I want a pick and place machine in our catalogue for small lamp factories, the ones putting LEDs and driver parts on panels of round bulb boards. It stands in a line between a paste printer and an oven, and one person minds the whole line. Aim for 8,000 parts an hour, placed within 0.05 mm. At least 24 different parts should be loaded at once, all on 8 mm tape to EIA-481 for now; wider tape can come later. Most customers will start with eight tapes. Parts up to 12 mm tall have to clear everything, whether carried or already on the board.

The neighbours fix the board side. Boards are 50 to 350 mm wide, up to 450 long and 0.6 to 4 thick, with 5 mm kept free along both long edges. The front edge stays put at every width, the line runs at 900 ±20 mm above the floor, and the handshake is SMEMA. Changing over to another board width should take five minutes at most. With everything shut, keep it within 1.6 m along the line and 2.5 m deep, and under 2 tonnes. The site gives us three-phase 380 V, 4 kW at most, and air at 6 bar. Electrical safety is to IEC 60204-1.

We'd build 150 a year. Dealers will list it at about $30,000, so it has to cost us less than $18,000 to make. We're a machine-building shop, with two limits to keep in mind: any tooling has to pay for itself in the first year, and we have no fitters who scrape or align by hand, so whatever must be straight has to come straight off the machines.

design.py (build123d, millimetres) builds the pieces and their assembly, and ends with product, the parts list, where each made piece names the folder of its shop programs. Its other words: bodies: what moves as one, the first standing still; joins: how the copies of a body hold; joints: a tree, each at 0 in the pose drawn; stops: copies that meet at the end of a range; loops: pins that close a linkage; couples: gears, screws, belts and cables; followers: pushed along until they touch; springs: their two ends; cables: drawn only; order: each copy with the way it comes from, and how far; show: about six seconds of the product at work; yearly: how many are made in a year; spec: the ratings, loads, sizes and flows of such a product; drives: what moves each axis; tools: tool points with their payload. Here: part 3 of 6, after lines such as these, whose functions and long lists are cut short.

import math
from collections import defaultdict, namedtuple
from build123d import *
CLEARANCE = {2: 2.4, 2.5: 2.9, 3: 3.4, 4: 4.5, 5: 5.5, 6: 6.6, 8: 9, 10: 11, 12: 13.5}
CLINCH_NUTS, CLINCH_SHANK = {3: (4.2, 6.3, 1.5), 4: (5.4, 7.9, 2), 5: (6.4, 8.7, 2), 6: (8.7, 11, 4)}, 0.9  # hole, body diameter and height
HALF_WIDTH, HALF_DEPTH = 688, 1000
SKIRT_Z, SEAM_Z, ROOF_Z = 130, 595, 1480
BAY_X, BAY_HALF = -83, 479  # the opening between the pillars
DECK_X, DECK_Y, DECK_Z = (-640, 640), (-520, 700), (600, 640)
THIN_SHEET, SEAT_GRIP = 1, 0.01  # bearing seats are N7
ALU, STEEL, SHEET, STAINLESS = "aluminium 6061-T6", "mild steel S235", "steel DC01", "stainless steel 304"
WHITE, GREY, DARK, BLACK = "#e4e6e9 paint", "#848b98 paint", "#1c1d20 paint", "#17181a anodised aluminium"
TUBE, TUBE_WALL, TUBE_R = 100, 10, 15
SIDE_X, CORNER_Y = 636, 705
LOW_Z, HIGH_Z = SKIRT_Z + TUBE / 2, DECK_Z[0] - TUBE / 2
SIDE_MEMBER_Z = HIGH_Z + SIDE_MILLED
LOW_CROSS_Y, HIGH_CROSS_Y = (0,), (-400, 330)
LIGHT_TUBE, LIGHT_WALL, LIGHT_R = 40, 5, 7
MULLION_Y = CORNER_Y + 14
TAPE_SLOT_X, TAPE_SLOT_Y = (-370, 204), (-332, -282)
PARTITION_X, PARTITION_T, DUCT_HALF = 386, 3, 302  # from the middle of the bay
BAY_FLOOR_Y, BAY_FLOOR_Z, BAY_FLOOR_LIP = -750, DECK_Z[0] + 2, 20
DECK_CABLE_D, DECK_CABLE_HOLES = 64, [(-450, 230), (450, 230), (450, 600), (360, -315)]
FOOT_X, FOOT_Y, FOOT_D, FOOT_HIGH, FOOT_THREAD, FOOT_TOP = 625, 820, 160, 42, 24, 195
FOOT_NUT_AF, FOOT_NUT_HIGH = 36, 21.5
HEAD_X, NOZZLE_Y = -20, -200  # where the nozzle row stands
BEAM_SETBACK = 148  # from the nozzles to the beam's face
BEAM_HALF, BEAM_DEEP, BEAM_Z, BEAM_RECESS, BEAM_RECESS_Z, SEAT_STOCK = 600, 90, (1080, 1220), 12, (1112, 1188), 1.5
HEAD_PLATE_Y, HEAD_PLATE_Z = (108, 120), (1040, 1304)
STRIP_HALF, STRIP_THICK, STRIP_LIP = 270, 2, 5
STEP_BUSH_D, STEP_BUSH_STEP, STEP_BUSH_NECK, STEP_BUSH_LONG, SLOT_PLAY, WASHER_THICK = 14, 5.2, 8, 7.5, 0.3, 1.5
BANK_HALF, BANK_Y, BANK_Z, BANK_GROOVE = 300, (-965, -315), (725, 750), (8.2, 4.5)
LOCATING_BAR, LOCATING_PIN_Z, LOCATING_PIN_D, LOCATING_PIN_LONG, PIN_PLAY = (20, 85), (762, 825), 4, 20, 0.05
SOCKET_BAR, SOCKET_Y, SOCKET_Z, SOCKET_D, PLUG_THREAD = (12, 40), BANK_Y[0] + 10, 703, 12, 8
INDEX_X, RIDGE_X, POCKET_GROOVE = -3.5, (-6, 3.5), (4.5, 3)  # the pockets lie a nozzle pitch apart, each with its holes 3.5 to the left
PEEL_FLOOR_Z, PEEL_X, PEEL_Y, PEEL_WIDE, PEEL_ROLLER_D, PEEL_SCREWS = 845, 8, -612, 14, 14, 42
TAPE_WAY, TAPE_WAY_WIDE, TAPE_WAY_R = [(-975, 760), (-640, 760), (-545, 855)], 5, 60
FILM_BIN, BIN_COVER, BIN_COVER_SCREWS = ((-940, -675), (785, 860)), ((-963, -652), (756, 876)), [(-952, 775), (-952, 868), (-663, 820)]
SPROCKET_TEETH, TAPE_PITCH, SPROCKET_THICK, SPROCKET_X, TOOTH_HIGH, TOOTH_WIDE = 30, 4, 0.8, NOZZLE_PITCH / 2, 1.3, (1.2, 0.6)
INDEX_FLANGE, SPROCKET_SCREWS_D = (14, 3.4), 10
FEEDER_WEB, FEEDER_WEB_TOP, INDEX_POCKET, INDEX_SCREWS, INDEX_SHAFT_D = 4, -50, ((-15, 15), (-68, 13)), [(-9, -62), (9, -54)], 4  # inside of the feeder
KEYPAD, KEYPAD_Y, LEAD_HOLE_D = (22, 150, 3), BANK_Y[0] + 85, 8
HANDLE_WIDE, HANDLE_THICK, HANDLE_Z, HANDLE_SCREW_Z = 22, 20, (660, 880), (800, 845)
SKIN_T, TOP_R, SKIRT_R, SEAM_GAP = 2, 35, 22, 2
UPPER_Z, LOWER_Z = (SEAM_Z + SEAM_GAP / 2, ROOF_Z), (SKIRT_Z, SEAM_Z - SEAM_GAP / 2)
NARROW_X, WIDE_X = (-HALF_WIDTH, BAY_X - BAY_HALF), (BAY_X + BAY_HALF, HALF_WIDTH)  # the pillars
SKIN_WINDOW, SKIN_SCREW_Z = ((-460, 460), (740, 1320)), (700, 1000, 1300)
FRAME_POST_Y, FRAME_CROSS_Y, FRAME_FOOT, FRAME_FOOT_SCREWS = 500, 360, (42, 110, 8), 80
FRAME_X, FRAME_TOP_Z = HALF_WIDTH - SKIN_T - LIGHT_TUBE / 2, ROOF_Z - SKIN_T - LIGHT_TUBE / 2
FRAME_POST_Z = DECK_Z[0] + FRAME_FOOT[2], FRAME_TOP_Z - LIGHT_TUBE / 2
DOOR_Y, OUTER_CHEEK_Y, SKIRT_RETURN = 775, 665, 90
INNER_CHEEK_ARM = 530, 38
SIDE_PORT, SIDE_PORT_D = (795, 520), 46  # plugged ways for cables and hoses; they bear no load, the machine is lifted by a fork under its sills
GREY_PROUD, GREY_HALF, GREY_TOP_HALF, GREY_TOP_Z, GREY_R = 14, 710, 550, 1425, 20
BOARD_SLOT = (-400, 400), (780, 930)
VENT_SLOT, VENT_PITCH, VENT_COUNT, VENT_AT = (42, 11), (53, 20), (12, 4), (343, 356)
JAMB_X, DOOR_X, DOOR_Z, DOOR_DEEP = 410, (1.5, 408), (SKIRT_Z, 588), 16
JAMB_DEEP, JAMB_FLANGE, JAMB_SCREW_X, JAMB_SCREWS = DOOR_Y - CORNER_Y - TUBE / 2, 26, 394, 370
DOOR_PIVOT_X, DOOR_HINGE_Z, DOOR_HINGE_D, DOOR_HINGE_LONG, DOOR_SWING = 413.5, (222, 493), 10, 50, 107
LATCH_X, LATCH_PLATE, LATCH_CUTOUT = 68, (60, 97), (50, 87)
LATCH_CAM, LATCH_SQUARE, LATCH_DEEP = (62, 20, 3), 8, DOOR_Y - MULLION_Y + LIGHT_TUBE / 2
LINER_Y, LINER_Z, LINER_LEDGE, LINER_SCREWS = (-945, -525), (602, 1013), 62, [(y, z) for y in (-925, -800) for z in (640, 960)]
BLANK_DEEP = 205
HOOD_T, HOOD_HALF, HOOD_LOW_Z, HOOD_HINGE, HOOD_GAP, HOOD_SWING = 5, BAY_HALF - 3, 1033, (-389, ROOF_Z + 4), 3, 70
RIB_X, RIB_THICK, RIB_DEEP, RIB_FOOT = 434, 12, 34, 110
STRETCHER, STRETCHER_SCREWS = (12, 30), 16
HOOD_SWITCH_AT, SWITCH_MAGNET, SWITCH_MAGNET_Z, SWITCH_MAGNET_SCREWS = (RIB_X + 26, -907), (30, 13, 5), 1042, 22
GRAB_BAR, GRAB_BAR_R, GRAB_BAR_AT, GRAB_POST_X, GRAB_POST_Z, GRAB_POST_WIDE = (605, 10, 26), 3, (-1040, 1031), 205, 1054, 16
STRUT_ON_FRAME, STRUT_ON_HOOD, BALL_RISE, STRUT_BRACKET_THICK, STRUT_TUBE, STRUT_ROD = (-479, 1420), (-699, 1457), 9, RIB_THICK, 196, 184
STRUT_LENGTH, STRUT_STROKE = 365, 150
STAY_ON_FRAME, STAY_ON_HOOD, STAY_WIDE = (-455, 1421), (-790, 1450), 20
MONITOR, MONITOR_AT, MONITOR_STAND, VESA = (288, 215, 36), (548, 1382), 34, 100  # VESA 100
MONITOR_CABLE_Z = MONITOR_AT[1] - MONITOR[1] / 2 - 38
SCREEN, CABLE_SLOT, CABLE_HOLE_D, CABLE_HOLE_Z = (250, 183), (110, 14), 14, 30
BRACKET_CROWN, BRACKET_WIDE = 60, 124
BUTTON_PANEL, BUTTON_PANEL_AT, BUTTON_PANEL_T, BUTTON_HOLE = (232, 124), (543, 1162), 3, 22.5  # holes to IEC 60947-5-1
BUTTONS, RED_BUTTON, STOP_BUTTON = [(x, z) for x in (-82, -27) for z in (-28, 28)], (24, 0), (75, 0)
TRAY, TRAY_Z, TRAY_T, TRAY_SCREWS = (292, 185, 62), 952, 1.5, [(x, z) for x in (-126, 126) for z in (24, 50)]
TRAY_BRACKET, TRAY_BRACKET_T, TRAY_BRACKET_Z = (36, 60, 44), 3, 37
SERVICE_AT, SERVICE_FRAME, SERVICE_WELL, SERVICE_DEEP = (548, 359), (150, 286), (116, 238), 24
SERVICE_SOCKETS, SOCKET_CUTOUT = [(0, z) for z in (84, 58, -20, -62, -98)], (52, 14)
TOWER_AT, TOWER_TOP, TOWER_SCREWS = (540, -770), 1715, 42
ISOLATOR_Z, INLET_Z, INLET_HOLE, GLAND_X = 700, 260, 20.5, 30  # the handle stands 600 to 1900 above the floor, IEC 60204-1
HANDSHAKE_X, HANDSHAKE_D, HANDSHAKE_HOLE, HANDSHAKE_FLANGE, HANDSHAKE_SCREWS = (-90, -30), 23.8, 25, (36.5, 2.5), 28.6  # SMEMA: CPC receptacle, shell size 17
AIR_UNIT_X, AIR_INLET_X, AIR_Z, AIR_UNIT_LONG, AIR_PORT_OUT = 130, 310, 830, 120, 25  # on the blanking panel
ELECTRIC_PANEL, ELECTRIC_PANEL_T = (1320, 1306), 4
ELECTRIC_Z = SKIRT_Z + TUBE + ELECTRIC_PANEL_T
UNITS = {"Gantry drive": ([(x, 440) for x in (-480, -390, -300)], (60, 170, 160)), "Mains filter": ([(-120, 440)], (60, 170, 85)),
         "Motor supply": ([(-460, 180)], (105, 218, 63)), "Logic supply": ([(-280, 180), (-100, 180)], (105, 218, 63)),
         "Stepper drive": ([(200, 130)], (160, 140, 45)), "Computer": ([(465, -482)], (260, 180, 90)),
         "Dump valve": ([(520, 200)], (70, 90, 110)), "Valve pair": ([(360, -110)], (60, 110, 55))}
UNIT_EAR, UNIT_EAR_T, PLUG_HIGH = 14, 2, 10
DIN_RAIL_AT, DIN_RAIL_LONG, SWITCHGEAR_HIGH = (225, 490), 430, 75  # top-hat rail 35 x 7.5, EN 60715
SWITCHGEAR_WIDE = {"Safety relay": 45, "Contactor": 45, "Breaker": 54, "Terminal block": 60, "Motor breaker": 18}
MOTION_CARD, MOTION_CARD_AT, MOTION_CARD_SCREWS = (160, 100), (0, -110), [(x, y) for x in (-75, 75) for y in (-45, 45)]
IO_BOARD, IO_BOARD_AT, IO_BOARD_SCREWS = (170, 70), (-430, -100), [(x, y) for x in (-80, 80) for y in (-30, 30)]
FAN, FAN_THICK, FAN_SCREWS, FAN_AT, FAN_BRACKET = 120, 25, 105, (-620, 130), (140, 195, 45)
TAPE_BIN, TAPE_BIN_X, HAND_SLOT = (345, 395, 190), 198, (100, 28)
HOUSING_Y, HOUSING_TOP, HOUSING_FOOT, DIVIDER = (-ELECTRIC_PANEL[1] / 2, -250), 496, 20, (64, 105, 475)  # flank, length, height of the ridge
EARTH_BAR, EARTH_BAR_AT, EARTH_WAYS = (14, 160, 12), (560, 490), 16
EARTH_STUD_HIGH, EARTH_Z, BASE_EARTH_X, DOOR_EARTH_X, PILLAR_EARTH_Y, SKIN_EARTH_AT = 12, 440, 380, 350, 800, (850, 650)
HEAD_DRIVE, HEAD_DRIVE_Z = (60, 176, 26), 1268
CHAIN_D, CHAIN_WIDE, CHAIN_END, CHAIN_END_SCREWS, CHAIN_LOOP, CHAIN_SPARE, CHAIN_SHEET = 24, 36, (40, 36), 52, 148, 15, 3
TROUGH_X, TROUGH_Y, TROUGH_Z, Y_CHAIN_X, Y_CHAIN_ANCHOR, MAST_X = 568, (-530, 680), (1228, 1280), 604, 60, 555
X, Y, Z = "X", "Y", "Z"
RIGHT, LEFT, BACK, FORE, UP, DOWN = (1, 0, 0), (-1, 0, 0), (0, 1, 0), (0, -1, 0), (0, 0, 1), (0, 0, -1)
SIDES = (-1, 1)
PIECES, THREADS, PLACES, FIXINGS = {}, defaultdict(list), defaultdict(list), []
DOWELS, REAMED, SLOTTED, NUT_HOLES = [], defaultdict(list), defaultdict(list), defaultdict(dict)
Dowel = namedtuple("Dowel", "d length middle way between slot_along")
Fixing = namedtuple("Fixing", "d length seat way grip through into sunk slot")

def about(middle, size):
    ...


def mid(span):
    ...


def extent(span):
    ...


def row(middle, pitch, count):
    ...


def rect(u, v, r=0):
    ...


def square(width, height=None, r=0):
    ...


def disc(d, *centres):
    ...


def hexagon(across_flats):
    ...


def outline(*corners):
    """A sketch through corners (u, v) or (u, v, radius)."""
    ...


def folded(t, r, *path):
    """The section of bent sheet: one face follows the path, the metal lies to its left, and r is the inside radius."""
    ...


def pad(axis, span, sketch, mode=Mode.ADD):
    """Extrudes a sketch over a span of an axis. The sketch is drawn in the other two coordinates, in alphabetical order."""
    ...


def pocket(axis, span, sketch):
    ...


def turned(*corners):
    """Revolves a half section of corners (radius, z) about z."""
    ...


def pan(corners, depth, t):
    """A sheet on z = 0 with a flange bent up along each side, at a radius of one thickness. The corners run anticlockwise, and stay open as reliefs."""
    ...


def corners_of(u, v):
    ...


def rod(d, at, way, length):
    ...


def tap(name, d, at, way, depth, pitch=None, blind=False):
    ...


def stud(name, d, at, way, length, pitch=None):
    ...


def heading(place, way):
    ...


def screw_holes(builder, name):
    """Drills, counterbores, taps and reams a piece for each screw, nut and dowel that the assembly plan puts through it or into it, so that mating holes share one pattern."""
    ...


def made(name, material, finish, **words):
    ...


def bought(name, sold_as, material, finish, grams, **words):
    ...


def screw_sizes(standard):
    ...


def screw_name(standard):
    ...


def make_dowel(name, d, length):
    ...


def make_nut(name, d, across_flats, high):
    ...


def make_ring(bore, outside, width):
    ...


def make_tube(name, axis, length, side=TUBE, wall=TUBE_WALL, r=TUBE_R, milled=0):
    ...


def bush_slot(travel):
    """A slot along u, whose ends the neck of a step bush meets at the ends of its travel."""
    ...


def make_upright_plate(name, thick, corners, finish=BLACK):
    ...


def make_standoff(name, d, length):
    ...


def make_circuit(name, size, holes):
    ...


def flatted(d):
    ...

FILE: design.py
def make_bin_cover():
    name = made("Bin cover", "aluminium 5052-H32", "#3a3c3c anodised aluminium")
    with BuildPart() as cover:
        pad(X, about(0, THIN_SHEET), rect(*BIN_COVER, 6))
        screw_holes(cover, name)
    return cover.part


def make_feeder_handle():
    name = made("Feeder handle", "acetal (POM)", "#e6e1d2 plastic")
    back, front, (low, high) = BANK_Y[0], BANK_Y[0] - HANDLE_THICK, HANDLE_Z
    with BuildPart() as handle:
        pad(X, about(0, HANDLE_WIDE), outline((back, low), (back, high), (front, high, 16), (front, low, 12)))
        for side, ridge in zip(SIDES, RIDGE_X):
            pocket(X, (ridge, side * HANDLE_WIDE / 2), rect((front, back), about(TAPE_WAY[0][1] + TAPE_WAY_WIDE / 2, 9)))  # tape inlets
        screw_holes(handle, name)
        pocket(Y, (front, back), disc(CLEARANCE[5], (0, LATCH_Z), (0, SOCKET_Z)))  # for the latch screw, and for the plug's lead
        tap(name, SOCKET_D, (0, back, SOCKET_Z), FORE, PLUG_THREAD + 2, pitch=1)
        pocket(Y, (back - PLUG_THREAD - 4, back), disc(SOCKET_D - 1, (0, SOCKET_Z)))
    return handle.part


def make_locating_pin():
    return make_dowel("Locating pin", LOCATING_PIN_D, LOCATING_PIN_LONG)


def make_latch_screw():
    name = bought("Latch screw", "knurled stainless thumb screw M5 x 30, head 20", STAINLESS, "stainless steel", 22)
    with BuildPart() as screw:
        turned((0, 0), (5, 0), (5, 7), (10, 7), (10, 12, 1), (0, 12))
        stud(name, 5, (0, 0, 0), DOWN, 30)
    return screw.part


INDEX_MOTOR = "flat geared stepper motor 26 x 60 x 8, 40:1, 24 V 0.3 A, 0.05 N m, with output flange and optical index"
PEEL_DRIVE = "film peel gear motor with sprung pinch roller, 24 V 0.15 A, 0.02 N m"


def make_index_motor():
    name = bought("Index motor", INDEX_MOTOR, "zinc", "zinc steel", 45)
    with BuildPart() as motor:
        pad(X, (0.1, 8), rect((-13, 13), (-49, 11), 5))
        pad(X, (FEEDER_WEB / 2, FEEDER_WEB / 2 + 2), rect((-13, 13), (-66, 0), 4))
        pocket(X, (2, 8), disc(INDEX_SHAFT_D + 0.1))
        pocket(X, (5, 8), disc(INDEX_FLANGE[0] + 0.6))
        screw_holes(motor, name)
    return motor.part


def make_index_shaft():
    name = bought("Index shaft", INDEX_MOTOR, "stainless steel 303", "ground steel", 4.5)
    shoulder = SPROCKET_X - SPROCKET_THICK / 2
    with BuildPart() as shaft:
        pad(X, (2, shoulder), disc(INDEX_SHAFT_D))
        pad(X, (shoulder - INDEX_FLANGE[1], shoulder), disc(INDEX_FLANGE[0]))
        pad(X, (shoulder, shoulder + 1.6), flatted(INDEX_SHAFT_D))
        screw_holes(shaft, name)
    return shaft.part


def make_peel_drive():
    name = bought("Peel drive", PEEL_DRIVE, "zinc", "zinc steel", 35)
    with BuildPart() as case:
        pad(Z, (0, 4), square(PEEL_WIDE, PEEL_SCREWS + 9))
        pad(X, about(0, PEEL_WIDE), outline((-16, 4), (16, 4), (16, 33, 8), (-16, 33, 8)))
        pocket(X, about(0, PEEL_WIDE - 3), rect((-16, 16), (16.8, 33)))
        pocket(X, about(0, PEEL_WIDE), disc(3.1, (0, 24)))
        screw_holes(case, name)
    return case.part


def make_peel_roller():
    bought("Peel roller", PEEL_DRIVE, "acetal (POM)", "white plastic", 2.5)
    with BuildPart() as roller:
        pad(X, about(0, PEEL_WIDE - 3.4), disc(PEEL_ROLLER_D))
        pad(X, about(0, PEEL_WIDE), disc(3))
    return roller.part


def make_feeder_keypad():
    bought("Feeder keypad", "self-adhesive keypad module with two stepper and two peel motor drivers, 24 V", "PC", "#4c5660 plastic", 18)
    with BuildPart() as keypad:
        pad(Z, (0, KEYPAD[2]), square(*KEYPAD[:2], 3))
        pad(Z, (0, KEYPAD[2] + 0.6), disc(13, *[(0, y) for y in row(0, 30, 4)]))
    return keypad.part


# ---------------------------------------------------------------- Covers


def make_light_tube(name, axis, length):
    return make_tube(name, axis, length, LIGHT_TUBE, LIGHT_WALL, LIGHT_R)


def make_frame_post():
    return make_light_tube("Frame post", Z, extent(FRAME_POST_Z))


def make_frame_rail():
    return make_light_tube("Frame rail", Y, 2 * FRAME_POST_Y + LIGHT_TUBE)


def make_roof_bearer():
    return make_light_tube("Roof bearer", X, 2 * FRAME_X - LIGHT_TUBE)


def make_plate(name, axis, thick, shape, finish=WHITE, holes=(), material=SHEET):
    made(name, material, finish)
    with BuildPart() as plate:
        pad(axis, thick, shape)
        for hole in holes:
            pocket(axis, thick, hole)
        screw_holes(plate, name)
    return plate.part


def make_frame_foot():
    return make_plate("Frame foot", Z, (0, FRAME_FOOT[2]), square(*FRAME_FOOT[:2], 3), DARK, material=STEEL)


def make_strut_bracket():
    (y, z), root, top = STRUT_ON_FRAME, 13 - FRAME_CROSS_Y, FRAME_POST_Z[1]
    shape = outline((root, z - 12, 8), (root, top), (root - 26, top), (y - 12, z + 12, 8), (y - 12, z - 12, 8))
    with BuildPart() as bracket:
        add(make_plate("Strut bracket", X, about(0, STRUT_BRACKET_THICK), shape, DARK, material=STEEL))
        tap("Strut bracket", 6, (STRUT_BRACKET_THICK / 2, y, z), LEFT, STRUT_BRACKET_THICK)
    return bracket.part


def make_side_skin():
    y, top, r = HALF_DEPTH - SKIN_T, ROOF_Z - SKIN_T, TOP_R - SKIN_T
    return make_plate("Side skin", X, about(0, SKIN_T), outline((-y, UPPER_Z[0]), (y, UPPER_Z[0]), (y, top, r), (-y, top, r)), holes=[rect(*SKIN_WINDOW, 20)])


def make_upper_cheek():
    y, top, (arm_y, arm) = HALF_DEPTH - SKIN_T, ROOF_Z - SKIN_T, INNER_CHEEK_ARM
    return make_plate("Upper cheek", X, about(0, SKIN_T), outline((-y, UPPER_Z[0]), (-DOOR_Y, UPPER_Z[0]), (-DOOR_Y, top - arm, 30), (-arm_y, top - arm), (-arm_y, top), (-y, top, TOP_R - SKIN_T)))


def lower_cheek_outline(back):
    y, (low, high) = HALF_DEPTH - SKIN_T, LOWER_Z
    return outline((-y, high), (-y, low + SKIN_T, SKIRT_R - SKIN_T), (SKIRT_RETURN - HALF_DEPTH, low + SKIN_T), (SKIRT_RETURN - HALF_DEPTH, low), (-back, low), (-back, high))


def make_outer_cheek():
    return make_plate("Outer cheek", X, about(0, SKIN_T), lower_cheek_outline(OUTER_CHEEK_Y), holes=[disc(SIDE_PORT_D, (-SIDE_PORT[0], SIDE_PORT[1]))])


def make_inner_cheek():
    return make_plate("Inner cheek", X, about(0, SKIN_T), lower_cheek_outline(DOOR_Y - JAMB_DEEP + SKIN_T))


def make_jamb():
    """Its flange is screwed to the base behind the door."""
    deep = JAMB_DEEP - SKIN_T
    return make_bent_plate("Jamb", Z, about(0, extent(DOOR_Z)), SKIN_T, [(JAMB_X - JAMB_FLANGE, deep), (JAMB_X, deep), (JAMB_X, 0), (BAY_HALF, 0)], WHITE)


def make_band(name, pillar, upper, holes=(), top_holes=()):
    """The face of a pillar, rolled over into the roof or under into the skirt."""
    made(name, SHEET, WHITE)
    with BuildPart() as band:
        if upper:
            pad(X, about(0, extent(pillar)), folded(SKIN_T, TOP_R - SKIN_T, (0, ROOF_Z), (-HALF_DEPTH, ROOF_Z), (-HALF_DEPTH, UPPER_Z[0])))
        else:
            pad(X, about(0, extent(pillar)), folded(SKIN_T, SKIRT_R - SKIN_T, (-HALF_DEPTH, LOWER_Z[1]), (-HALF_DEPTH, SKIRT_Z), (SKIRT_RETURN - HALF_DEPTH, SKIRT_Z)))
        for hole in holes:
            pocket(Y, (-HALF_DEPTH, SKIN_T - HALF_DEPTH), hole)
        for hole in top_holes:
            pocket(Z, (ROOF_Z - SKIN_T, ROOF_Z), hole)
        screw_holes(band, name)
    return band.part


def on_pillar(at):
    return Pos(at[0] - mid(WIDE_X), at[1])


def make_narrow_band():
    return make_band("Narrow band", NARROW_X, True)


def make_console_band():
    window = on_pillar(BUTTON_PANEL_AT) * square(BUTTON_PANEL[0] - 28, BUTTON_PANEL[1] - 28, 6)
    cable_hole = on_pillar((MONITOR_AT[0], MONITOR_CABLE_Z)) * square(*CABLE_SLOT, 6)
    return make_band("Console band", WIDE_X, True, [window, cable_hole, disc(CABLE_HOLE_D, (0, TRAY_Z + CABLE_HOLE_Z))], [on_pillar(TOWER_AT) * disc(CABLE_HOLE_D)])


def make_rear_band():
    return make_band("Rear band", WIDE_X, True, [disc(BUTTON_HOLE, (0, BUTTON_PANEL_AT[1]), (0, ISOLATOR_Z))])


def make_narrow_skirt():
    return make_band("Narrow skirt", NARROW_X, False)


def make_service_skirt():
    return make_band("Service skirt", WIDE_X, False, [on_pillar(SERVICE_AT) * square(SERVICE_WELL[0] + 8, SERVICE_WELL[1] + 8, 2)])


def make_inlet_skirt():
    return make_band("Inlet skirt", WIDE_X, False, [disc(INLET_HOLE, (GLAND_X, INLET_Z)), disc(HANDSHAKE_HOLE, *[(x, INLET_Z) for x in HANDSHAKE_X])])


def make_upper_side_cover():
    name = made("Upper side cover", SHEET, GREY)
    with BuildPart() as cover:
        pan([(-GREY_HALF, UPPER_Z[0]), (GREY_HALF, UPPER_Z[0]), (GREY_TOP_HALF, GREY_TOP_Z, GREY_R), (-GREY_TOP_HALF, GREY_TOP_Z, GREY_R)], GREY_PROUD, SKIN_T)
        pocket(Z, (0, SKIN_T), rect(*BOARD_SLOT, 5))
        screw_holes(cover, name)
    return cover.part


def make_lower_side_cover():
    name = made("Lower side cover", SHEET, GREY)
    with BuildPart() as cover:
        pan(corners_of(about(0, 2 * GREY_HALF), LOWER_Z), GREY_PROUD, SKIN_T)
        screw_holes(cover, name)
        with BuildSketch():
            with Locations(*[(s * VENT_AT[0], VENT_AT[1]) for s in SIDES]):
                with GridLocations(*VENT_PITCH, *VENT_COUNT):
                    RectangleRounded(*VENT_SLOT, 2)
        extrude(amount=SKIN_T, mode=Mode.SUBTRACT)
    return cover.part


def make_short_standoff():
    return make_standoff("Short standoff", 5, GREY_PROUD - SKIN_T)


def make_long_standoff():
    return make_standoff("Long standoff", 5, GREY_PROUD)


def make_finishing_washer():
    bought("Finishing washer", "stainless finishing washer 5.3 x 22 x 1.5", STAINLESS, "stainless steel", 4)
    return make_ring(5.3, 22, WASHER_THICK)


def make_hole_plug():
    bought("Hole plug", "push-in blanking plug for a 46 hole", "rubber", "black rubber", 11)
    r = SIDE_PORT_D / 2
    with BuildPart() as plug:
        turned((0, 2), (r + 3, 2, 1.5), (r + 3, 0), (r, 0), (r, -SKIN_T), (r + 0.6, -SKIN_T), (r - 1, -8), (r - 3, -8), (r - 3, 0), (0, 0))
    return plug.part


def make_roof():
    return make_plate("Roof", Z, (-SKIN_T, 0), square(2 * BAY_HALF - 2, -2 * (HOOD_HINGE[0] + HOOD_GAP), 2))


def make_liner(name, side):
    """Lines the feeder bay; the hood rests on its ledge."""
    made(name, SHEET, DARK)
    path = [(0, LINER_Z[0]), (0, LINER_Z[1]), (-side * LINER_LEDGE, LINER_Z[1])]
    with BuildPart() as liner:
        pad(Y, LINER_Y, folded(SKIN_T, SKIN_T, *path[::side]))
        screw_holes(liner, name)
    return liner.part


def make_left_liner():
    return make_liner("Left liner", -1)


def make_right_liner():
    return make_liner("Right liner", 1)


def make_blanking_panel():
    name = made("Blanking panel", SHEET, WHITE)
    with BuildPart() as panel:
        pan(corners_of(about(0, 2 * BAY_HALF), LINER_Z), BLANK_DEEP, SKIN_T)
        pocket(Z, (0, SKIN_T), disc(INLET_HOLE, (BAY_X - AIR_INLET_X, AIR_Z)))
        screw_holes(panel, name)
    return panel.part


def make_door():
    made("Door", SHEET, WHITE)
    with BuildPart() as door:
        pan(corners_of(DOOR_X, about(0, extent(DOOR_Z))), DOOR_DEEP, SKIN_T)
        pocket(Z, (0, SKIN_T), Pos(LATCH_X, 0) * square(*LATCH_CUTOUT, 3))
    return door.part


DOOR_HINGE, DOOR_LATCH = "steel weld-on lift-off hinge 10 x 50 with flags", "snap-in flush quarter-turn latch 60 x 97 with detent"
DOOR_LOCK = "snap-in flush quarter-turn lock 60 x 97 with detent, opened only by a double-bit key"  # on the electrical compartment: IEC 60204-1
HOOD_HINGE_UNIT, GAS_SPRING = "stainless strap hinge 30 x 92", "gas spring 6/15, stroke 150, length 365, 180 N, ball sockets"

def make_hinge_pin():
    bought("Hinge pin", DOOR_HINGE, STEEL, "bright steel", 26)
    with BuildPart() as half:
        pad(Z, (-DOOR_HINGE_LONG / 2, 0), disc(DOOR_HINGE_D))
        pad(Z, (-DOOR_HINGE_LONG / 2, -0.5), rect((0, 9), about(0, DOOR_HINGE_D)))
        pad(Z, (0, 11), disc(5.9))
    return half.part


def make_hinge_socket():
    bought("Hinge socket", DOOR_HINGE, STEEL, "bright steel", 21)
    with BuildPart() as half:
        pad(Z, (0, DOOR_HINGE_LONG / 2), disc(DOOR_HINGE_D))
        pad(Z, (0.5, DOOR_HINGE_LONG / 2), rect((-14, 0), about(0, DOOR_HINGE_D)))
        pocket(Z, (0, 12), disc(6))
    return half.part


def snap_in_body(size, deep, sheet):
    """The part of a snap-in fitting that lies behind z = 0, with a sprung barb on two sides."""
    pad(Z, (-deep, 0), square(size[0] - 0.2, size[1] - 0.2, 3))
    for side in SIDES:
        x = side * size[0] / 2
        pad(Y, about(0, size[1] / 3), outline((x - side, -sheet), (x + side * 0.5, -sheet), (x - side, -sheet - 6)))
        pocket(Z, (-deep, -0.5), rect((x - side * 2.6, x - side * 1.1), about(0, size[1] - 6)))


def make_quarter_turn_housing(name, sold_as):
    bought(name, sold_as, "PA6", "#8b8d88 plastic", 75)
    with BuildPart() as housing:
        pad(Z, (0, 4), square(*LATCH_PLATE, 5))
        snap_in_body(LATCH_CUTOUT, 16, SKIN_T)
        pad(Z, (10 - LATCH_DEEP, 0), disc(18))
        pocket(Z, (2, 4), square(LATCH_PLATE[0] - 12, LATCH_PLATE[1] - 12, 4))
        pocket(Z, (-LATCH_DEEP, 4), disc(12.1))
    return housing.part


def make_latch_housing():
    return make_quarter_turn_housing("Latch housing", DOOR_LATCH)


def make_lock_housing():
    return make_quarter_turn_housing("Lock housing", DOOR_LOCK)


def cam_spindle():
    pad(Z, (-LATCH_DEEP, 4.3), disc(12))
    pad(Z, (-LATCH_DEEP - LATCH_CAM[2], 0), square(LATCH_SQUARE))


def make_latch_grip():
    name = bought("Latch grip", DOOR_LATCH, "zinc", "black paint", 90)
    with BuildPart() as grip:
        pad(Z, (4.3, 11), square(20, 64, 6))
        cam_spindle()
        screw_holes(grip, name)
    return grip.part


def make_lock_barrel():
    name = bought("Lock barrel", DOOR_LOCK, "zinc", "chrome", 60)
    with BuildPart() as barrel:
        pad(Z, (4.3, 6), disc(18))
        cam_spindle()
        pocket(Z, (-4, 6), disc(9) - square(3, 7))  # keyway
        screw_holes(barrel, name)
    return barrel.part


def make_latch_cam():
    reach, wide, thick = LATCH_CAM
    return make_plate("Latch cam", Z, (-thick, 0), rect((-reach, wide / 2), about(0, wide), 6), "stainless steel", [square(LATCH_SQUARE + 0.2)], STAINLESS)


def make_hood_window():
    name = made("Hood window", "acrylic", "#08080a plastic")  # dark tinted; polycarbonate this thick chars under the laser
    with BuildPart() as window:
        pad(X, about(0, 2 * HOOD_HALF), folded(HOOD_T, TOP_R - HOOD_T, (HOOD_HINGE[0] - HOOD_GAP, ROOF_Z), (-HALF_DEPTH, ROOF_Z), (-HALF_DEPTH, HOOD_LOW_Z)))
        screw_holes(window, name)
    return window.part


def make_hood_rib():
    name = made("Hood rib", ALU, BLACK)
    front, back, top = HOOD_T - HALF_DEPTH, HOOD_HINGE[0] - 2 * HOOD_GAP, ROOF_Z - HOOD_T
    with BuildPart() as rib:
        pad(X, about(0, RIB_THICK), outline((front, HOOD_LOW_Z), (front + RIB_FOOT, HOOD_LOW_Z), (front + RIB_FOOT, HOOD_LOW_Z + 20), (front + RIB_DEEP, HOOD_LOW_Z + 60, 20),
                                            (front + RIB_DEEP, top - RIB_DEEP, 40), (back, top - RIB_DEEP), (back, top), (front, top, TOP_R - HOOD_T + 1)))
        tap(name, 6, (RIB_THICK / 2, *STRUT_ON_HOOD), LEFT, RIB_THICK)
        screw_holes(rib, name)
    return rib.part


def make_hood_stretcher():
    """Takes the grab bar's load to the ribs, past the window."""
    name = made("Hood stretcher", "aluminium 6063-T6", BLACK)
    with BuildPart() as bar:
        pad(X, about(0, 2 * RIB_X - RIB_THICK), square(*STRETCHER))
        screw_holes(bar, name)
    return bar.part


def stay_span(swing):
    """From the stay's pivot to the bush on the rib."""
    hinge = Vector(0, *HOOD_HINGE)
    return hinge + (Vector(0, *STAY_ON_HOOD) - hinge).rotate(Axis.X, -swing) - Vector(0, *STAY_ON_FRAME)


def make_hood_stay():
    made("Hood stay", STAINLESS, "stainless steel")
    shut, wide_open = stay_span(0).length, stay_span(HOOD_SWING).length
    with BuildPart() as stay:
        with BuildSketch():
            with Locations((wide_open / 2, 0)):
                SlotCenterToCenter(wide_open, STAY_WIDE)
            Circle((STEP_BUSH_NECK + SLOT_PLAY) / 2, mode=Mode.SUBTRACT)
        extrude(amount=STRIP_THICK / 2, both=True)
        pocket(Z, about(0, STRIP_THICK), bush_slot((shut - 5, wide_open)))
    return stay.part


def make_grab_bar():
    name = made("Grab bar", "aluminium 6063-T6", "aluminium")
    with BuildPart() as bar:
        pad(X, about(0, GRAB_BAR[0]), square(*GRAB_BAR[1:], GRAB_BAR_R))
        screw_holes(bar, name)
    return bar.part


def make_grab_post():
    bar_y, bar_z = GRAB_BAR_AT[0] + GRAB_BAR[1] / 2, GRAB_BAR_AT[1]
    corners = [(-HALF_DEPTH, GRAB_POST_Z + 9), (-HALF_DEPTH - 18, GRAB_POST_Z + 9, 8), (bar_y, bar_z + 10), (bar_y, bar_z - 9), (bar_y + 18, bar_z - 9, 8), (-HALF_DEPTH, HOOD_LOW_Z + 4)]
    return make_upright_plate("Grab post", GRAB_POST_WIDE, corners, "aluminium")


def make_hinge_leaf(name, side, knuckles):
    bought(name, HOOD_HINGE_UNIT, STAINLESS, "black paint", 35)
    with BuildPart() as leaf:
        pad(Z, (-4, -1), rect(about(0, 30), (side * 5, side * 46), 2))
        for span in knuckles:
            pad(X, span, disc(8))
            pad(X, span, rect((0, side * 8), (-4, -1)))
        if side > 0:
            pad(X, about(0, 30), disc(4))
        else:
            pocket(X, about(0, 30), disc(4.1))
        screw_holes(leaf, name)
    return leaf.part


def make_roof_leaf():
    return make_hinge_leaf("Roof leaf", 1, [(-15, -7), (7, 15)])


def make_hood_leaf():
    return make_hinge_leaf("Hood leaf", -1, [(-6.9, 6.9)])


def make_ball_stud():
    name = bought("Ball stud", GAS_SPRING, STEEL, "zinc steel", 8)
    with BuildPart() as ball:
        pad(Z, (0, 2.5), hexagon(8))
        pad(Z, (0, BALL_RISE), disc(5))
        with Locations((0, 0, BALL_RISE)):
            Sphere(3.95)
        stud(name, 6, (0, 0, 0), DOWN, 10)
    return ball.part


def make_strut_tube():
    bought("Strut tube", GAS_SPRING, STEEL, "black paint", 95)
    with BuildPart() as tube:
        pad(X, about(0, 12), disc(13))
        pad(Z, (4.5, 16), disc(8))
        pad(Z, (16, STRUT_TUBE), disc(15))
        pocket(Z, (22, STRUT_LENGTH - STRUT_ROD), disc(12.5))
        pocket(Z, (22, STRUT_TUBE), disc(6.1))
        pocket(X, about(0, 12), disc(8))
    return tube.part


def make_strut_rod():
    bought("Strut rod", GAS_SPRING, "steel C45", "chrome", 55)
    with BuildPart() as piston_rod:
        pad(X, about(0, 12), disc(13))
        pad(Z, (-STRUT_ROD, -5), disc(6))
        pad(Z, (-STRUT_ROD - 6, -STRUT_ROD), disc(12.4))
        pocket(X, about(0, 12), disc(8))
    return piston_rod.part


def make_hood_switch():
    name = bought("Hood switch", "non-contact safety switch, two channels, 24 V", "PBT-GF30", "red plastic", 20)
    with BuildPart() as switch:
        pad(Z, (0, 4), square(16, 56, 2))
        pad(Z, (0, 34), square(16, 30, 2))
        screw_holes(switch, name)
    return switch.part


def make_switch_magnet():
    name = bought("Switch magnet", "coded magnet that closes a guard contact within 10 mm", "PBT-GF30", "red plastic", 6)
    with BuildPart() as magnet:
        pad(Z, (0, SWITCH_MAGNET[2]), square(*SWITCH_MAGNET[:2], 2))
        screw_holes(magnet, name)
    return magnet.part


# ---------------------------------------------------------------- Console


def make_monitor():
    name = bought("Monitor", "12 inch industrial monitor, 24 V 15 W, VESA 100", "ABS", "black plastic", 1800)
    with BuildPart() as monitor:
        pad(Z, (0, MONITOR[2]), square(*MONITOR[:2], 5))
        pocket(Z, (MONITOR[2] - 3, MONITOR[2]), square(SCREEN[0] + 3, SCREEN[1] + 3))
        screw_holes(monitor, name)
    return monitor.part


def make_screen():
    bought("Screen", "12 inch industrial monitor, 24 V 15 W, VESA 100", "glass", "#3f9be0 plastic", 230)
    with BuildPart() as screen:
        pad(Z, (MONITOR[2] - 3, MONITOR[2] - 1), square(*SCREEN))
    return screen.part


def make_monitor_bracket():
    name = made("Monitor bracket", SHEET, DARK)
    crown, brim, high = BRACKET_CROWN / 2, BRACKET_WIDE / 2, MONITOR_STAND - SKIN_T
    with BuildPart() as bracket:
        pad(Y, about(0, BRACKET_WIDE), folded(SKIN_T, SKIN_T, (-brim, high), (-crown, high), (-crown, 0), (crown, 0), (crown, high), (brim, high)))
        screw_holes(bracket, name)
    return bracket.part


def make_button_panel():
    return make_plate("Button panel", Z, (0, BUTTON_PANEL_T), square(*BUTTON_PANEL, 10), BLACK, [disc(BUTTON_HOLE, *BUTTONS, RED_BUTTON, STOP_BUTTON)], "aluminium 5052-H32")


def panel_barrel(name):
    stud(name, 22, (0, 0, 0), DOWN, 16, pitch=1)
    pad(Z, (-40, -16), disc(19))


def make_button(name, sold_as, finish):
    bought(name, sold_as, "PA6", finish, 28)
    with BuildPart() as button:
        turned((0, 0), (13, 0), (13, 2.5), (10, 4), (9.5, 3), (9, 3), (9, 5, 1), (0, 5))
        panel_barrel(name)
    return button.part


def make_push_button():
    return make_button("Push button", "metal push button 22 mm, momentary, 1 NO, 24 V", "stainless steel")


def make_red_button():
    return make_button("Red button", "red push button 22 mm, momentary, 1 NC, 24 V", "red plastic")


def make_stop_button():
    name = bought("Stop button", "emergency stop button 22 mm, mushroom 40, twist release, 2 NC", "PA6", "#c4161c plastic", 45)
    with BuildPart() as button:
        turned((0, 0), (14, 0), (14, 18), (20, 20), (20, 32, 5), (0, 34))
        panel_barrel(name)
    return button.part


def make_stop_guard():
    bought("Stop guard", "yellow guard collar for a 22 mm emergency stop button", "PA6", "yellow plastic", 22)
    with BuildPart() as guard:
        turned((BUTTON_HOLE / 2, 0), (36, 0), (36, 30), (33, 30), (33, 2), (BUTTON_HOLE / 2, 2))
        pocket(X, about(0, 80), rect(about(0, 36), (8, 40), 6))
    return guard.part


def make_isolator():
    name = bought("Isolator", "main switch, 3 poles and neutral, 400 V 20 A, lockable, for a 22 mm hole", "PA6", "red plastic", 70)
    with BuildPart() as switch:
        pad(Z, (0, 8), square(64, r=4))
        pad(Z, (8, 32), square(14, 54, 5))
        panel_barrel(name)
    return switch.part


def make_ring_nut(name, d, pitch):
    bought(name, f"panel ring nut M{d} x {pitch}", "brass", "nickel", 7)
    with BuildPart() as nut:
        pad(Z, (-4, 0), hexagon(d + 4))
        tap(name, d, (0, 0, 0), DOWN, 4, pitch)
    return nut.part


def make_button_nut():
    return make_ring_nut("Button nut", 22, 1)


def make_inlet_nut():
    return make_ring_nut("Inlet nut", 20, 1.5)


def make_inlet(name, sold_as, bore, long):
    bought(name, sold_as, "brass", "nickel", 45)
    with BuildPart() as inlet:
        pad(Z, (0, 5), hexagon(25))
        pad(Z, (5, long), disc(22))
        stud(name, 20, (0, 0, 0), DOWN, 10, pitch=1.5)
        pocket(Z, (-10, long), disc(bore))
    return inlet.part


def make_mains_gland():
    return make_inlet("Mains gland", "cable gland M20 x 1.5 with strain relief", 12.5, 24)


def make_air_inlet():
    return make_inlet("Air inlet", "bulkhead push-in fitting M20 for 8 mm tube", 8.2, 14)


def make_handshake_socket():
    name = bought("Handshake socket", "SMEMA line socket: square-flange CPC receptacle 17-14, 14 contacts, keyed", "PA6-GF30 V0", "black plastic", 15)
    side, thick = HANDSHAKE_FLANGE
    with BuildPart() as socket:
        pad(Z, (0, thick), square(side, r=3))
        pad(Z, (-10, 16), disc(HANDSHAKE_D))
        pocket(Z, (4, 16), disc(HANDSHAKE_D - 4))
        screw_holes(socket, name)
    return socket.part


def make_keyboard_tray():
    name = made("Keyboard tray", SHEET, WHITE)
    with BuildPart() as tray:
        pan(corners_of(about(0, TRAY[0]), (-TRAY[1], 0)), TRAY[2], TRAY_T)
        pocket(Y, (-TRAY_T, 0), disc(CABLE_HOLE_D, (0, CABLE_HOLE_Z)))
        screw_holes(tray, name)
    return tray.part


def make_tray_bracket():
    """Closes a rear corner of the tray, so that its side walls carry it."""
    (back, side, high), x = TRAY_BRACKET, TRAY[0] / 2 - TRAY_T
    return make_bent_plate("Tray bracket", Z, about(0, high), TRAY_BRACKET_T, [(x, -side), (x, -TRAY_T), (x - back, -TRAY_T)], WHITE)


def make_grommet(name, sold_as, grams, sheet, shape):
    """shape gives the hole's outline, grown by so much all round."""
    bought(name, sold_as, "rubber", "black rubber", grams)
    with BuildPart() as grommet:
        pad(Z, (0, 1.5), shape(2))
        pad(Z, (-sheet, 0), shape(0))
        pad(Z, (-sheet - 1.5, -sheet), shape(0.6))
        pocket(Z, (-sheet - 1.5, 1.5), shape(-2))
    return grommet.part


def make_round_grommet():
    return make_grommet("Round grommet", "cable grommet for a 14 hole", 0.8, SKIN_T + TRAY_T, lambda by: disc(CABLE_HOLE_D + 2 * by))


def make_long_grommet():
    return make_grommet("Long grommet", "oblong cable grommet 110 x 14", 4, SKIN_T, lambda by: square(*[size + 2 * by for size in CABLE_SLOT], 6 + by))


def make_deck_bush():
    return make_grommet("Deck bush", "long cable grommet for a 64 hole", 22, extent(DECK_Z), lambda by: disc(DECK_CABLE_D + 2 * by))


def make_tray_nut():
    return make_nut("Tray nut", 5, 8, 4.7)


def make_tray_lid():
    made("Tray lid", SHEET, WHITE)
    half = TRAY[0] / 2 + 2 * TRAY_T
    with BuildPart() as lid:
        pad(Y, (-TRAY[1] - 6, -1), folded(TRAY_T, TRAY_T, (half, -10), (half, TRAY_T), (-half, TRAY_T), (-half, -10)))
    return lid.part


def make_keyboard():
    bought("Keyboard", "compact USB keyboard with touch pad, 5 V", "ABS", "light grey plastic", 380)
    with BuildPart() as keyboard:
        pad(Z, (0, 14), square(280, 150, 6))
        with BuildSketch(Plane.XY.offset(14)):
            with Locations((0, 25)):
                with GridLocations(19, 19, 14, 4):
                    Rectangle(16, 16)
        extrude(amount=3)
    return keyboard.part


def make_service_frame():
    return make_plate("Service frame", Z, (0, SKIN_T), square(*SERVICE_FRAME, 4), holes=[square(*SERVICE_WELL, 2)])


def make_service_well():
    made("Service well", SHEET, WHITE)
    with BuildPart() as well:
        pan(corners_of(*[about(0, size + 2 * SKIN_T) for size in SERVICE_WELL]), SERVICE_DEEP, SKIN_T)
        for at in SERVICE_SOCKETS:
            pocket(Z, (0, SKIN_T), Pos(*at) * square(*SOCKET_CUTOUT, 1))
    return well.part


def make_service_socket():
    bought("Service socket", "snap-in data socket module for video, network or USB", "PA6", "#26263c plastic", 14)
    with BuildPart() as socket:
        pad(Z, (0, 2), square(SOCKET_CUTOUT[0] + 4, SOCKET_CUTOUT[1] + 3, 2))
        snap_in_body(SOCKET_CUTOUT, 18, SKIN_T)
        pocket(Z, (-8, 2), square(34, 7))
    return socket.part


def make_signal_tower():
    name = bought("Signal tower", "three-colour LED signal tower 50 with buzzer and folding base, 24 V 4 W", "PC", "#dfe2e8 plastic", 320)
    top = TOWER_TOP - ROOF_Z
    with BuildPart() as tower:
        turned((0, 0), (35, 0), (35, 4), (23, 4), (23, 55, 14), (7, 55), (7, 95), (25, 105), (25, top, 4), (0, top))
        screw_holes(tower, name)
    return tower.part


# ---------------------------------------------------------------- Electrics and air


def make_electric_panel():
    return make_plate("Electric panel", Z, (-ELECTRIC_PANEL_T, 0), square(*ELECTRIC_PANEL, 10), "zinc steel", material="galvanised steel DX51D")


def make_unit(name, sold_as, finish, grams, size=None):
    """A case with a mounting ear at each end, cooling slots, and its plugs on top."""
    bought(name, sold_as, "aluminium", finish, grams)
    wide, long, high = size or UNITS[name][1]
    with BuildPart() as unit:
        pad(Z, (0, UNIT_EAR_T), square(wide, long + 2 * UNIT_EAR))
        pad(Z, (0, high), square(wide, long))
        if not size:
            pad(Z, (high, high + PLUG_HIGH), square(0.7 * wide, 0.6 * long, 2))
        with BuildSketch(Plane.XY.offset(0.25 * high)):
            with GridLocations(wide, long / 7, 2, 6):
                Rectangle(3, long / 20)
        extrude(amount=0.6 * high, mode=Mode.SUBTRACT)
        screw_holes(unit, name)
    return unit.part


def make_gantry_drive():
    return make_unit("Gantry drive", "linear servo drive 230 V 750 W, 3 A, 9 A peak, step and CAN inputs, ready output, safe torque off", "dark grey paint", 1500)


def make_mains_filter():
    return make_unit("Mains filter", "three-phase and neutral mains filter 400 V 16 A", "aluminium", 1100)


def make_motor_supply():
    return make_unit("Motor supply", "enclosed power supply 230 V to 48 V 1000 W, 2500 W for 5 s", "aluminium", 1550)


def make_logic_supply():
    return make_unit("Logic supply", "enclosed power supply 230 V to 24 V 600 W", "aluminium", 1500)


def make_stepper_drive():
    return make_unit("Stepper drive", "five-channel stepper driver 24 V, 3 A a phase", "black paint", 800)


def make_computer():
    return make_unit("Computer", "fanless industrial computer 24 V 60 W with two powered camera ports", "dark grey paint", 3600)


def make_air_unit():
    """It hangs outside, where it is read, drained and locked off. The air runs along y, and x points down."""
    name = bought("Air unit", "air service unit G1/4 on a wall bracket: lockable shut-off valve, 20 micron separator with drain, regulator with gauge", "aluminium", "light grey paint", 850)
    valve, separator, regulator = row(0, -AIR_UNIT_LONG / 3, 3)
    with BuildPart() as unit:
        pad(Z, (0, UNIT_EAR_T), square(40, AIR_UNIT_LONG + 2 * UNIT_EAR))
        pad(Z, (0, 2 * AIR_PORT_OUT), square(40, AIR_UNIT_LONG, 3))
        pad(X, (20, 100), disc(36, (separator, AIR_PORT_OUT)))  # bowl
        pad(X, (100, 115), disc(10, (separator, AIR_PORT_OUT)))  # drain
        pad(X, (-55, -20), disc(30, (valve, AIR_PORT_OUT), (regulator, AIR_PORT_OUT)))  # knobs
        pad(Z, (0, 2 * AIR_PORT_OUT + 15), disc(36, (0, regulator)))  # gauge
        pocket(Y, about(0, AIR_UNIT_LONG), disc(8.2, (0, AIR_PORT_OUT)))
        screw_holes(unit, name)
    return unit.part


def make_dump_valve():
    return make_unit("Dump valve", "two-channel safety exhaust valve G1/4, 24 V 4 W, with soft start, and a pressure switch and a branch ahead of it", "yellow paint", 900)


def make_valve_pair():
    return make_unit("Valve pair", "two 5/2 solenoid valves on a base, each with two exhaust throttles, 24 V 2 W", "light grey paint", 420)


def make_head_drive():
    return make_unit("Head drive", "multi-axis drive module 48 V, eleven servo channels of 5 A peak and five stepper channels of 1 A, CAN with 120 ohm terminator", "black paint", 420, HEAD_DRIVE)


def make_din_rail():
    name = bought("Din rail", "top-hat rail 35 x 7.5, 430 long", STEEL, "zinc steel", 150)
    with BuildPart() as rail:
        pad(X, about(0, DIN_RAIL_LONG), folded(1, 0.8, (-17.5, 6.5), (-13.5, 6.5), (-13.5, 0), (13.5, 0), (13.5, 6.5), (17.5, 6.5)))
        screw_holes(rail, name)
    return rail.part


def make_switchgear(name, sold_as, finish, grams):
    wide = SWITCHGEAR_WIDE[name]
    bought(name, sold_as + ", with rail clip", "PA6-GF30 V0", finish, grams)
    with BuildPart() as gear:
        pad(X, about(0, wide), outline((-42, 3), (42, 3), (42, SWITCHGEAR_HIGH - 18), (22, SWITCHGEAR_HIGH - 18), (22, SWITCHGEAR_HIGH), (-22, SWITCHGEAR_HIGH), (-22, SWITCHGEAR_HIGH - 18), (-42, SWITCHGEAR_HIGH - 18)))
        pocket(X, about(0, wide), rect(about(0, 35), (6.5, 7.5)))
        pocket(X, about(0, wide), rect(about(0, 32), (3, 7.5)))
    return gear.part


def make_safety_relay():
    return make_switchgear("Safety relay", "two-channel safety relay 24 V with delayed contacts and manual reset", "yellow plastic", 260)


def make_contactor():
    return make_switchgear("Contactor", "contactor, 4 poles, 400 V 18 A, coil 24 V", "light grey plastic", 370)


def make_breaker():
    return make_switchgear("Breaker", "circuit breaker, 3 poles and neutral in three modules, 400 V C16", "white plastic", 340)


def make_motor_breaker():
    return make_switchgear("Motor breaker", "circuit breaker, 1 pole, 60 V DC C25", "white plastic", 120)


def make_terminal_block():
    return make_switchgear("Terminal block", "fused distribution terminals 24 V, ten ways", "grey plastic", 240)


def make_motion_card():
    return make_circuit("Motion card", MOTION_CARD, MOTION_CARD_SCREWS)


def make_io_board():
    return make_circuit("IO board", IO_BOARD, IO_BOARD_SCREWS)


def make_fan():
    name = bought("Fan", "axial fan 120 x 25 with finger guard, 24 V 4 W", "PBT-GF30", "black plastic", 160)
    with BuildPart() as fan:
        with BuildSketch():
            RectangleRounded(FAN, FAN, 6)
            Circle(FAN / 2 - 3, mode=Mode.SUBTRACT)
            Circle(22)
            with PolarLocations(38, 7):
                Rectangle(40, 20)
        extrude(amount=FAN_THICK)
        screw_holes(fan, name)
    return fan.part


def make_bent_plate(name, axis, span, t, path, finish=DARK):
    made(name, SHEET, finish)
    with BuildPart() as plate:
        pad(axis, span, folded(t, t, *path))
        screw_holes(plate, name)
    return plate.part


def make_fan_bracket():
    wide, high, foot = FAN_BRACKET
    with BuildPart() as bracket:
        add(make_bent_plate("Fan bracket", Y, about(0, wide), SKIN_T, [(0, high), (0, 0), (foot, 0)]))
        pocket(X, (0, SKIN_T), disc(FAN - 5, (0, VENT_AT[1] - ELECTRIC_Z)))
    return bracket.part


def make_tape_bin():
    made("Tape bin", STAINLESS, "stainless steel")
    wide, long, high = TAPE_BIN
    with BuildPart() as tape_bin:
        pan(corners_of(about(0, wide), (0, long)), high, THIN_SHEET)
        pocket(Y, (0, THIN_SHEET), Pos(0, high - HAND_SLOT[1]) * square(*HAND_SLOT, 12))
    return tape_bin.part


def make_bin_housing():
    """Parts the tape bins, behind the front doors, from the electrical compartment."""
    wall, brim, top = PARTITION_X, PARTITION_X + HOUSING_FOOT, HOUSING_TOP - SKIN_T
    with BuildPart() as housing:
        add(make_bent_plate("Bin housing", Y, HOUSING_Y, SKIN_T, [(-brim, ELECTRIC_Z), (-wall, ELECTRIC_Z), (-wall, top), (wall, top), (wall, ELECTRIC_Z), (brim, ELECTRIC_Z)]))
        pocket(Z, (top, HOUSING_TOP), rect(about(0, 2 * DUCT_HALF), (HIGH_CROSS_Y[0] + TUBE / 2, TAPE_SLOT_Y[1] + PARTITION_T), 3))
    return housing.part


def make_housing_back():
    return make_plate("Housing back", Y, (HOUSING_Y[1], HOUSING_Y[1] + SKIN_T), rect(about(0, 2 * (PARTITION_X + SKIN_T)), (ELECTRIC_Z, HOUSING_TOP), 2 * SKIN_T), DARK)


def make_tape_divider():
    """A ridge over the gap between the bins."""
    flank, long, _ = DIVIDER
    return make_bent_plate("Tape divider", Y, (-long, 0), SKIN_T, [(-flank, 0), (0, 0), (0, -flank)])


def make_earth_bar():
    name = bought("Earth bar", "earth terminal bar, sixteen ways for 6 mm2", "brass", "brass", 210)
    wide, long, high = EARTH_BAR
    with BuildPart() as bar:
        pad(Z, (0, UNIT_EAR_T), square(wide, long + 2 * UNIT_EAR))
        pad(Z, (0, high), square(wide, long))
        pocket(Z, (high - 8, high), disc(4.2, *[(0, y) for y in row(0, long / EARTH_WAYS, EARTH_WAYS)]))
        screw_holes(bar, name)
    return bar.part


def make_earth_stud():
    bought("Earth stud", "weld-on earth terminal with a 6.3 blade", STEEL, "bright steel", 3)  # capped while its cover is coated
    with BuildPart() as terminal:
        pad(Z, (0, 3), disc(12))
        pad(Z, (0, EARTH_STUD_HIGH), square(6.3, 0.8))
    return terminal.part


def make_chain_trough():
    wall = FRAME_X - LIGHT_TUBE / 2
    return make_bent_plate("Chain trough", Y, TROUGH_Y, SKIN_T, [(TROUGH_X, TROUGH_Z[0] + 20), (TROUGH_X, TROUGH_Z[0]), (wall, TROUGH_Z[0]), (wall, TROUGH_Z[1])])


def make_chain_mast():
    top = TROUGH_Z[0] + SKIN_T + CHAIN_LOOP - CHAIN_SHEET
    return make_bent_plate("Chain mast", Y, about(0, 60), CHAIN_SHEET, [(MAST_X - 45, BEAM_Z[1]), (MAST_X, BEAM_Z[1]), (MAST_X, top), (Y_CHAIN_X + 34, top)])


def make_chain_arm():
    top, knee = BEAM_Z[1] + CHAIN_LOOP - CHAIN_SHEET, HEAD_PLATE_Y[1] + 14
    return make_bent_plate("Chain arm", X, about(0, 50), CHAIN_SHEET, [(HEAD_PLATE_Y[0] - 2, HEAD_PLATE_Z[1]), (knee, HEAD_PLATE_Z[1]), (knee, top), (BEAM_SETBACK + BEAM_DEEP / 2 + 34, top)])


def make_chain_end():
    name = bought("Chain end", "end bracket with strain relief for an enclosed energy chain 24 x 36", "PA6", "black plastic", 40)
    long, side = CHAIN_END
    with BuildPart() as end:
        pad(Z, (0, 4), square(long, CHAIN_END_SCREWS + 12, 3))
        pad(Z, (0, side), square(long, CHAIN_WIDE + 5))
        pocket(X, about(0, long), Pos(0, side / 2) * square(CHAIN_WIDE + 1, CHAIN_D + 1, 2))
        screw_holes(end, name)
    return end.part


# ---------------------------------------------------------------- Assembly plan: each copy's place and body, its screws and its step

BODIES, JOINS, JOINTS, STOPS, LOOPS, COUPLES, SPRINGS, DRIVES, CABLES, TOOLS, SHOW = defaultdict(list, frame=[]), [], [], [], [], [], [], [], [], [], []
ORDER = []
BENCHES = [ORDER]
HERE = Location()
FOLLOWERS, NUT_BENCHES = [], {}

# Sheets too thin for a thread: they get clinch nuts before they are fitted
CLINCHED = {**dict.fromkeys(("Side skin", "Upper cheek", "Console band", "Service skirt", "Inlet skirt", "Left liner", "Right liner", "Blanking panel", "Monitor bracket", "Fan bracket", "Chain trough"), SKIN_T),
            "Chain arm": CHAIN_SHEET, "Chain mast": CHAIN_SHEET}


def numbers(vector):
    return [round(c, 3) + 0.0 for c in vector]


def point(at, *xyz):
    return numbers((at * Pos(*xyz)).position)


def facing(origin, way, x_dir=None):
    """The place of a piece whose z axis points that way."""
    return Plane(origin, x_dir=x_dir or (BACK if way[0] else RIGHT), z_dir=way).location


def copies(name, places, body="frame"):
    names = []
    for place in [places] if isinstance(places, Location) else places:
        PLACES[name].append(place)
        names.append(f"{name}-{len(PLACES[name])}")
    BODIES[body] += names
    return names


def step(names, come=UP, travel=60, at=HERE, **words):
    way_in = {} if {"path", "in_place"} & set(words) or not BENCHES[-1] else {"from": numbers(heading(at, come)), "travel": travel}
    BENCHES[-1].append({"put": names, **way_in, **words})
    return names


def put(name, places=HERE, body="frame", come=UP, travel=60, at=HERE, **words):
    names = copies(name, [at * place for place in ([places] if isinstance(places, Location) else places)], body)
    if name not in CLINCHED:
        return step(names, come, travel, at, **words)
    begin_group()
    NUT_BENCHES[names[0]] = NUT_BENCHES[name] = step(names), PLACES[name][-1], BENCHES[-1]
    end_group(f"{names[0]} with its nuts", come, travel, at, **words)
    return names


def clinch(d, mouths, way, sheet, body="frame", at=HERE):
    """Nuts behind a sheet, for threads that enter at the mouths and point that way."""
    name, (copy, place, bench) = sheet.split("-")[0], NUT_BENCHES[sheet]
    local, t = place.inverse() * at, CLINCHED[name]
    for mouth in map(Vector, mouths):
        NUT_HOLES[name][tuple(point(local, mouth + Vector(way) * t / 2))] = rod(CLINCH_NUTS[d][0], point(local, mouth), heading(local, way), t)
    BENCHES.append(bench)
    join("press", put(f"Clinch nut M{d}", [facing(mouth, way) * Pos(0, 0, t) for mouth in mouths], body, way, 5, at), copy)
    BENCHES.pop()


def screws(standard, seats, way, grip, through, into, body="frame", at=HERE, sunk=0, slot=0, travel=0, **words):
    """Screws whose heads bear at the seats and whose shanks point that way, through grip mm of pieces into a tapped one, or into the nuts of a sheet."""
    _, d, length = screw_sizes(standard)
    through = (through,) if isinstance(through, str) else through
    if into in NUT_BENCHES:
        clinch(round(d), [Vector(seat) + Vector(way) * grip for seat in seats], way, into, body, at)
        into = None
    FIXINGS.extend(Fixing(d, length, (at * Pos(*seat)).position, heading(at, way), grip, through, into, sunk, slot) for seat in seats)
    out = tuple(-c for c in way)
    return put(screw_name(standard), [facing(seat, out) for seat in seats], body, out, travel or length + sunk + 2, at, **words)


def dowels(d, length, middles, way, fast_in, locates, body="frame", at=HERE, slotted=False):
    """Pins that are pressed half way into a copy, and stand out that way into the piece they locate. If that is slotted, its slot points at the first pin."""
    for k, middle in enumerate(middles):
        slot_along = tuple(heading(at, Vector(middle) - Vector(middles[0])).normalized()) if slotted and k else None
        DOWELS.append(Dowel(d, length, (at * Pos(*middle)).position, heading(at, way), (fast_in.rsplit("-")[0], locates), slot_along))
    join("press", put(f"Dowel {d}x{length}", [facing(middle, way) * Pos(0, 0, -length / 2) for middle in middles], body, way, length, at), [fast_in])  # m6 in H7, both drawn nominal


def begin_group():
    BENCHES.append([])


def end_group(name, come=UP, travel=60, at=HERE, **words):
    steps = BENCHES.pop()
    first = not BENCHES[-1]
    BENCHES[-1].append({"group": name, "steps": steps})
    if first:
        BENCHES[-1].append({"put": ["@" + name]})
    else:
        step(["@" + name], come, travel, at, **words)


def join(how, names, others):
    JOINS.extend([a, b, how] for a in names for b in others)


def joint(name, kind, on, moves, at, axis, span=None, **words):
    JOINTS.append({"name": name, "type": kind, "on": on, "moves": moves, "at": numbers(at), "axis": numbers(axis), **({"range": list(span)} if span else {}), **words})


def stop(name, at, a, b):
    STOPS.append({"joint": name, "at": at, "between": [a, b]})


def drive(name, by, rated, peak, speed, **words):
    DRIVES.append({"joint": name, "by": by, "rated": rated, "peak": peak, "speed": speed, **words})


def put_members(z, inner_y, travel):
    return step(copies("Front member", Pos(0, -CORNER_Y, z)) + copies("Cross member", [Pos(0, y, z) for y in inner_y]) + copies("Rear member", Pos(0, CORNER_Y, z)), UP, travel)


EARTHED = defaultdict(list)


def weld_earth_stud(kind, at, on, body="frame"):
    EARTHED[kind].append((body, at * Pos(0, 0, EARTH_STUD_HIGH)))
    join("weld", put("Earth stud", body=body, travel=15, at=at), on)


# Base: MAG fillet welds all round. The right side is the left one turned about.
FLANKS = (HERE, Rot(0, 0, 180))
low_members = put_members(LOW_Z, LOW_CROSS_Y, 60)
weld_earth_stud("base", Pos(BASE_EARTH_X, CORNER_Y, SKIRT_Z + TUBE), low_members[-1:])
side_members = []
for flank in FLANKS:
    sill = put("Sill", Pos(-SIDE_X, 0, LOW_Z), come=LEFT, at=flank)
    posts = put("Corner post", [Pos(-SIDE_X, s * CORNER_Y, mid((LOW_Z, SIDE_MEMBER_Z))) * Rot(90 + 90 * s, 0, 0) for s in SIDES], at=flank)
    side_members += put("Side member", Pos(-SIDE_X, 0, SIDE_MEMBER_Z), at=flank)
    join("weld", sill, low_members + posts)
    join("weld", side_members[-1:], posts)
mullions = put("Mullion", [Pos(BAY_X, 0, 0) * flank * Pos(0, -MULLION_Y, mid((LOW_Z, HIGH_Z))) for flank in FLANKS])
partitions = put("Partition", [Pos(BAY_X + s * (PARTITION_X + PARTITION_T / 2), -CORNER_Y, mid((LOW_Z, HIGH_Z))) for s in SIDES])
high_members = put_members(HIGH_Z, HIGH_CROSS_Y, 120)
join("weld", side_members, high_members)
join("weld", partitions, [low_members[0], high_members[0]])
for side in SIDES:
    weld_earth_stud("lintel", facing((BAY_X + side * DOOR_EARTH_X, -CORNER_Y, HIGH_Z - TUBE / 2), DOWN), high_members[:1])
join("weld", put("Tape duct", Pos(BAY_X, 0, 0), travel=120), high_members[1:2])
for end in (0, -1):
    join("weld", [mullions[end]], [low_members[end], high_members[end]])
for x in SIDES:
    for y in SIDES:
        begin_group()
        foot = put("Levelling foot", Pos(x * FOOT_X, y * FOOT_Y, 0))
        put("Foot nut", Pos(x * FOOT_X, y * FOOT_Y, SKIRT_Z - FOOT_NUT_HIGH), travel=100)  # run up under the sill, it locks the foot and carries the weight
        end_group(f"{foot[0]} with its nut", DOWN, 80)
put("Deck")  # lies on the milled side members
screws("ISO4762 M8x45", [(s * (DECK_X[1] - 20), y, DECK_Z[1] - 11) for s in SIDES for y in row(0, 310, 4)], DOWN, extent(DECK_Z) - 11, "Deck", "Side member", sunk=11)
join("snap", put("Deck bush", [Pos(x, y, DECK_Z[1]) for x, y in DECK_CABLE_HOLES]), ["Deck-1"])
put("Bay floor")
screws("ISO7380 M5x10", [(x, -CORNER_Y, BAY_FLOOR_Z) for x in row(0, 260, 5)], DOWN, BAY_FLOOR_Z - DECK_Z[0], "Bay floor", "Front member")

# Y axis: a rail, a magnet track and a scale on each support. The screws of gantry, head and conveyor go in with thread locker.
BEAM_Y = NOZZLE_Y + BEAM_SETBACK
BEAM, HEAD = Pos(0, BEAM_Y, 0), Pos(HEAD_X, NOZZLE_Y, 0)
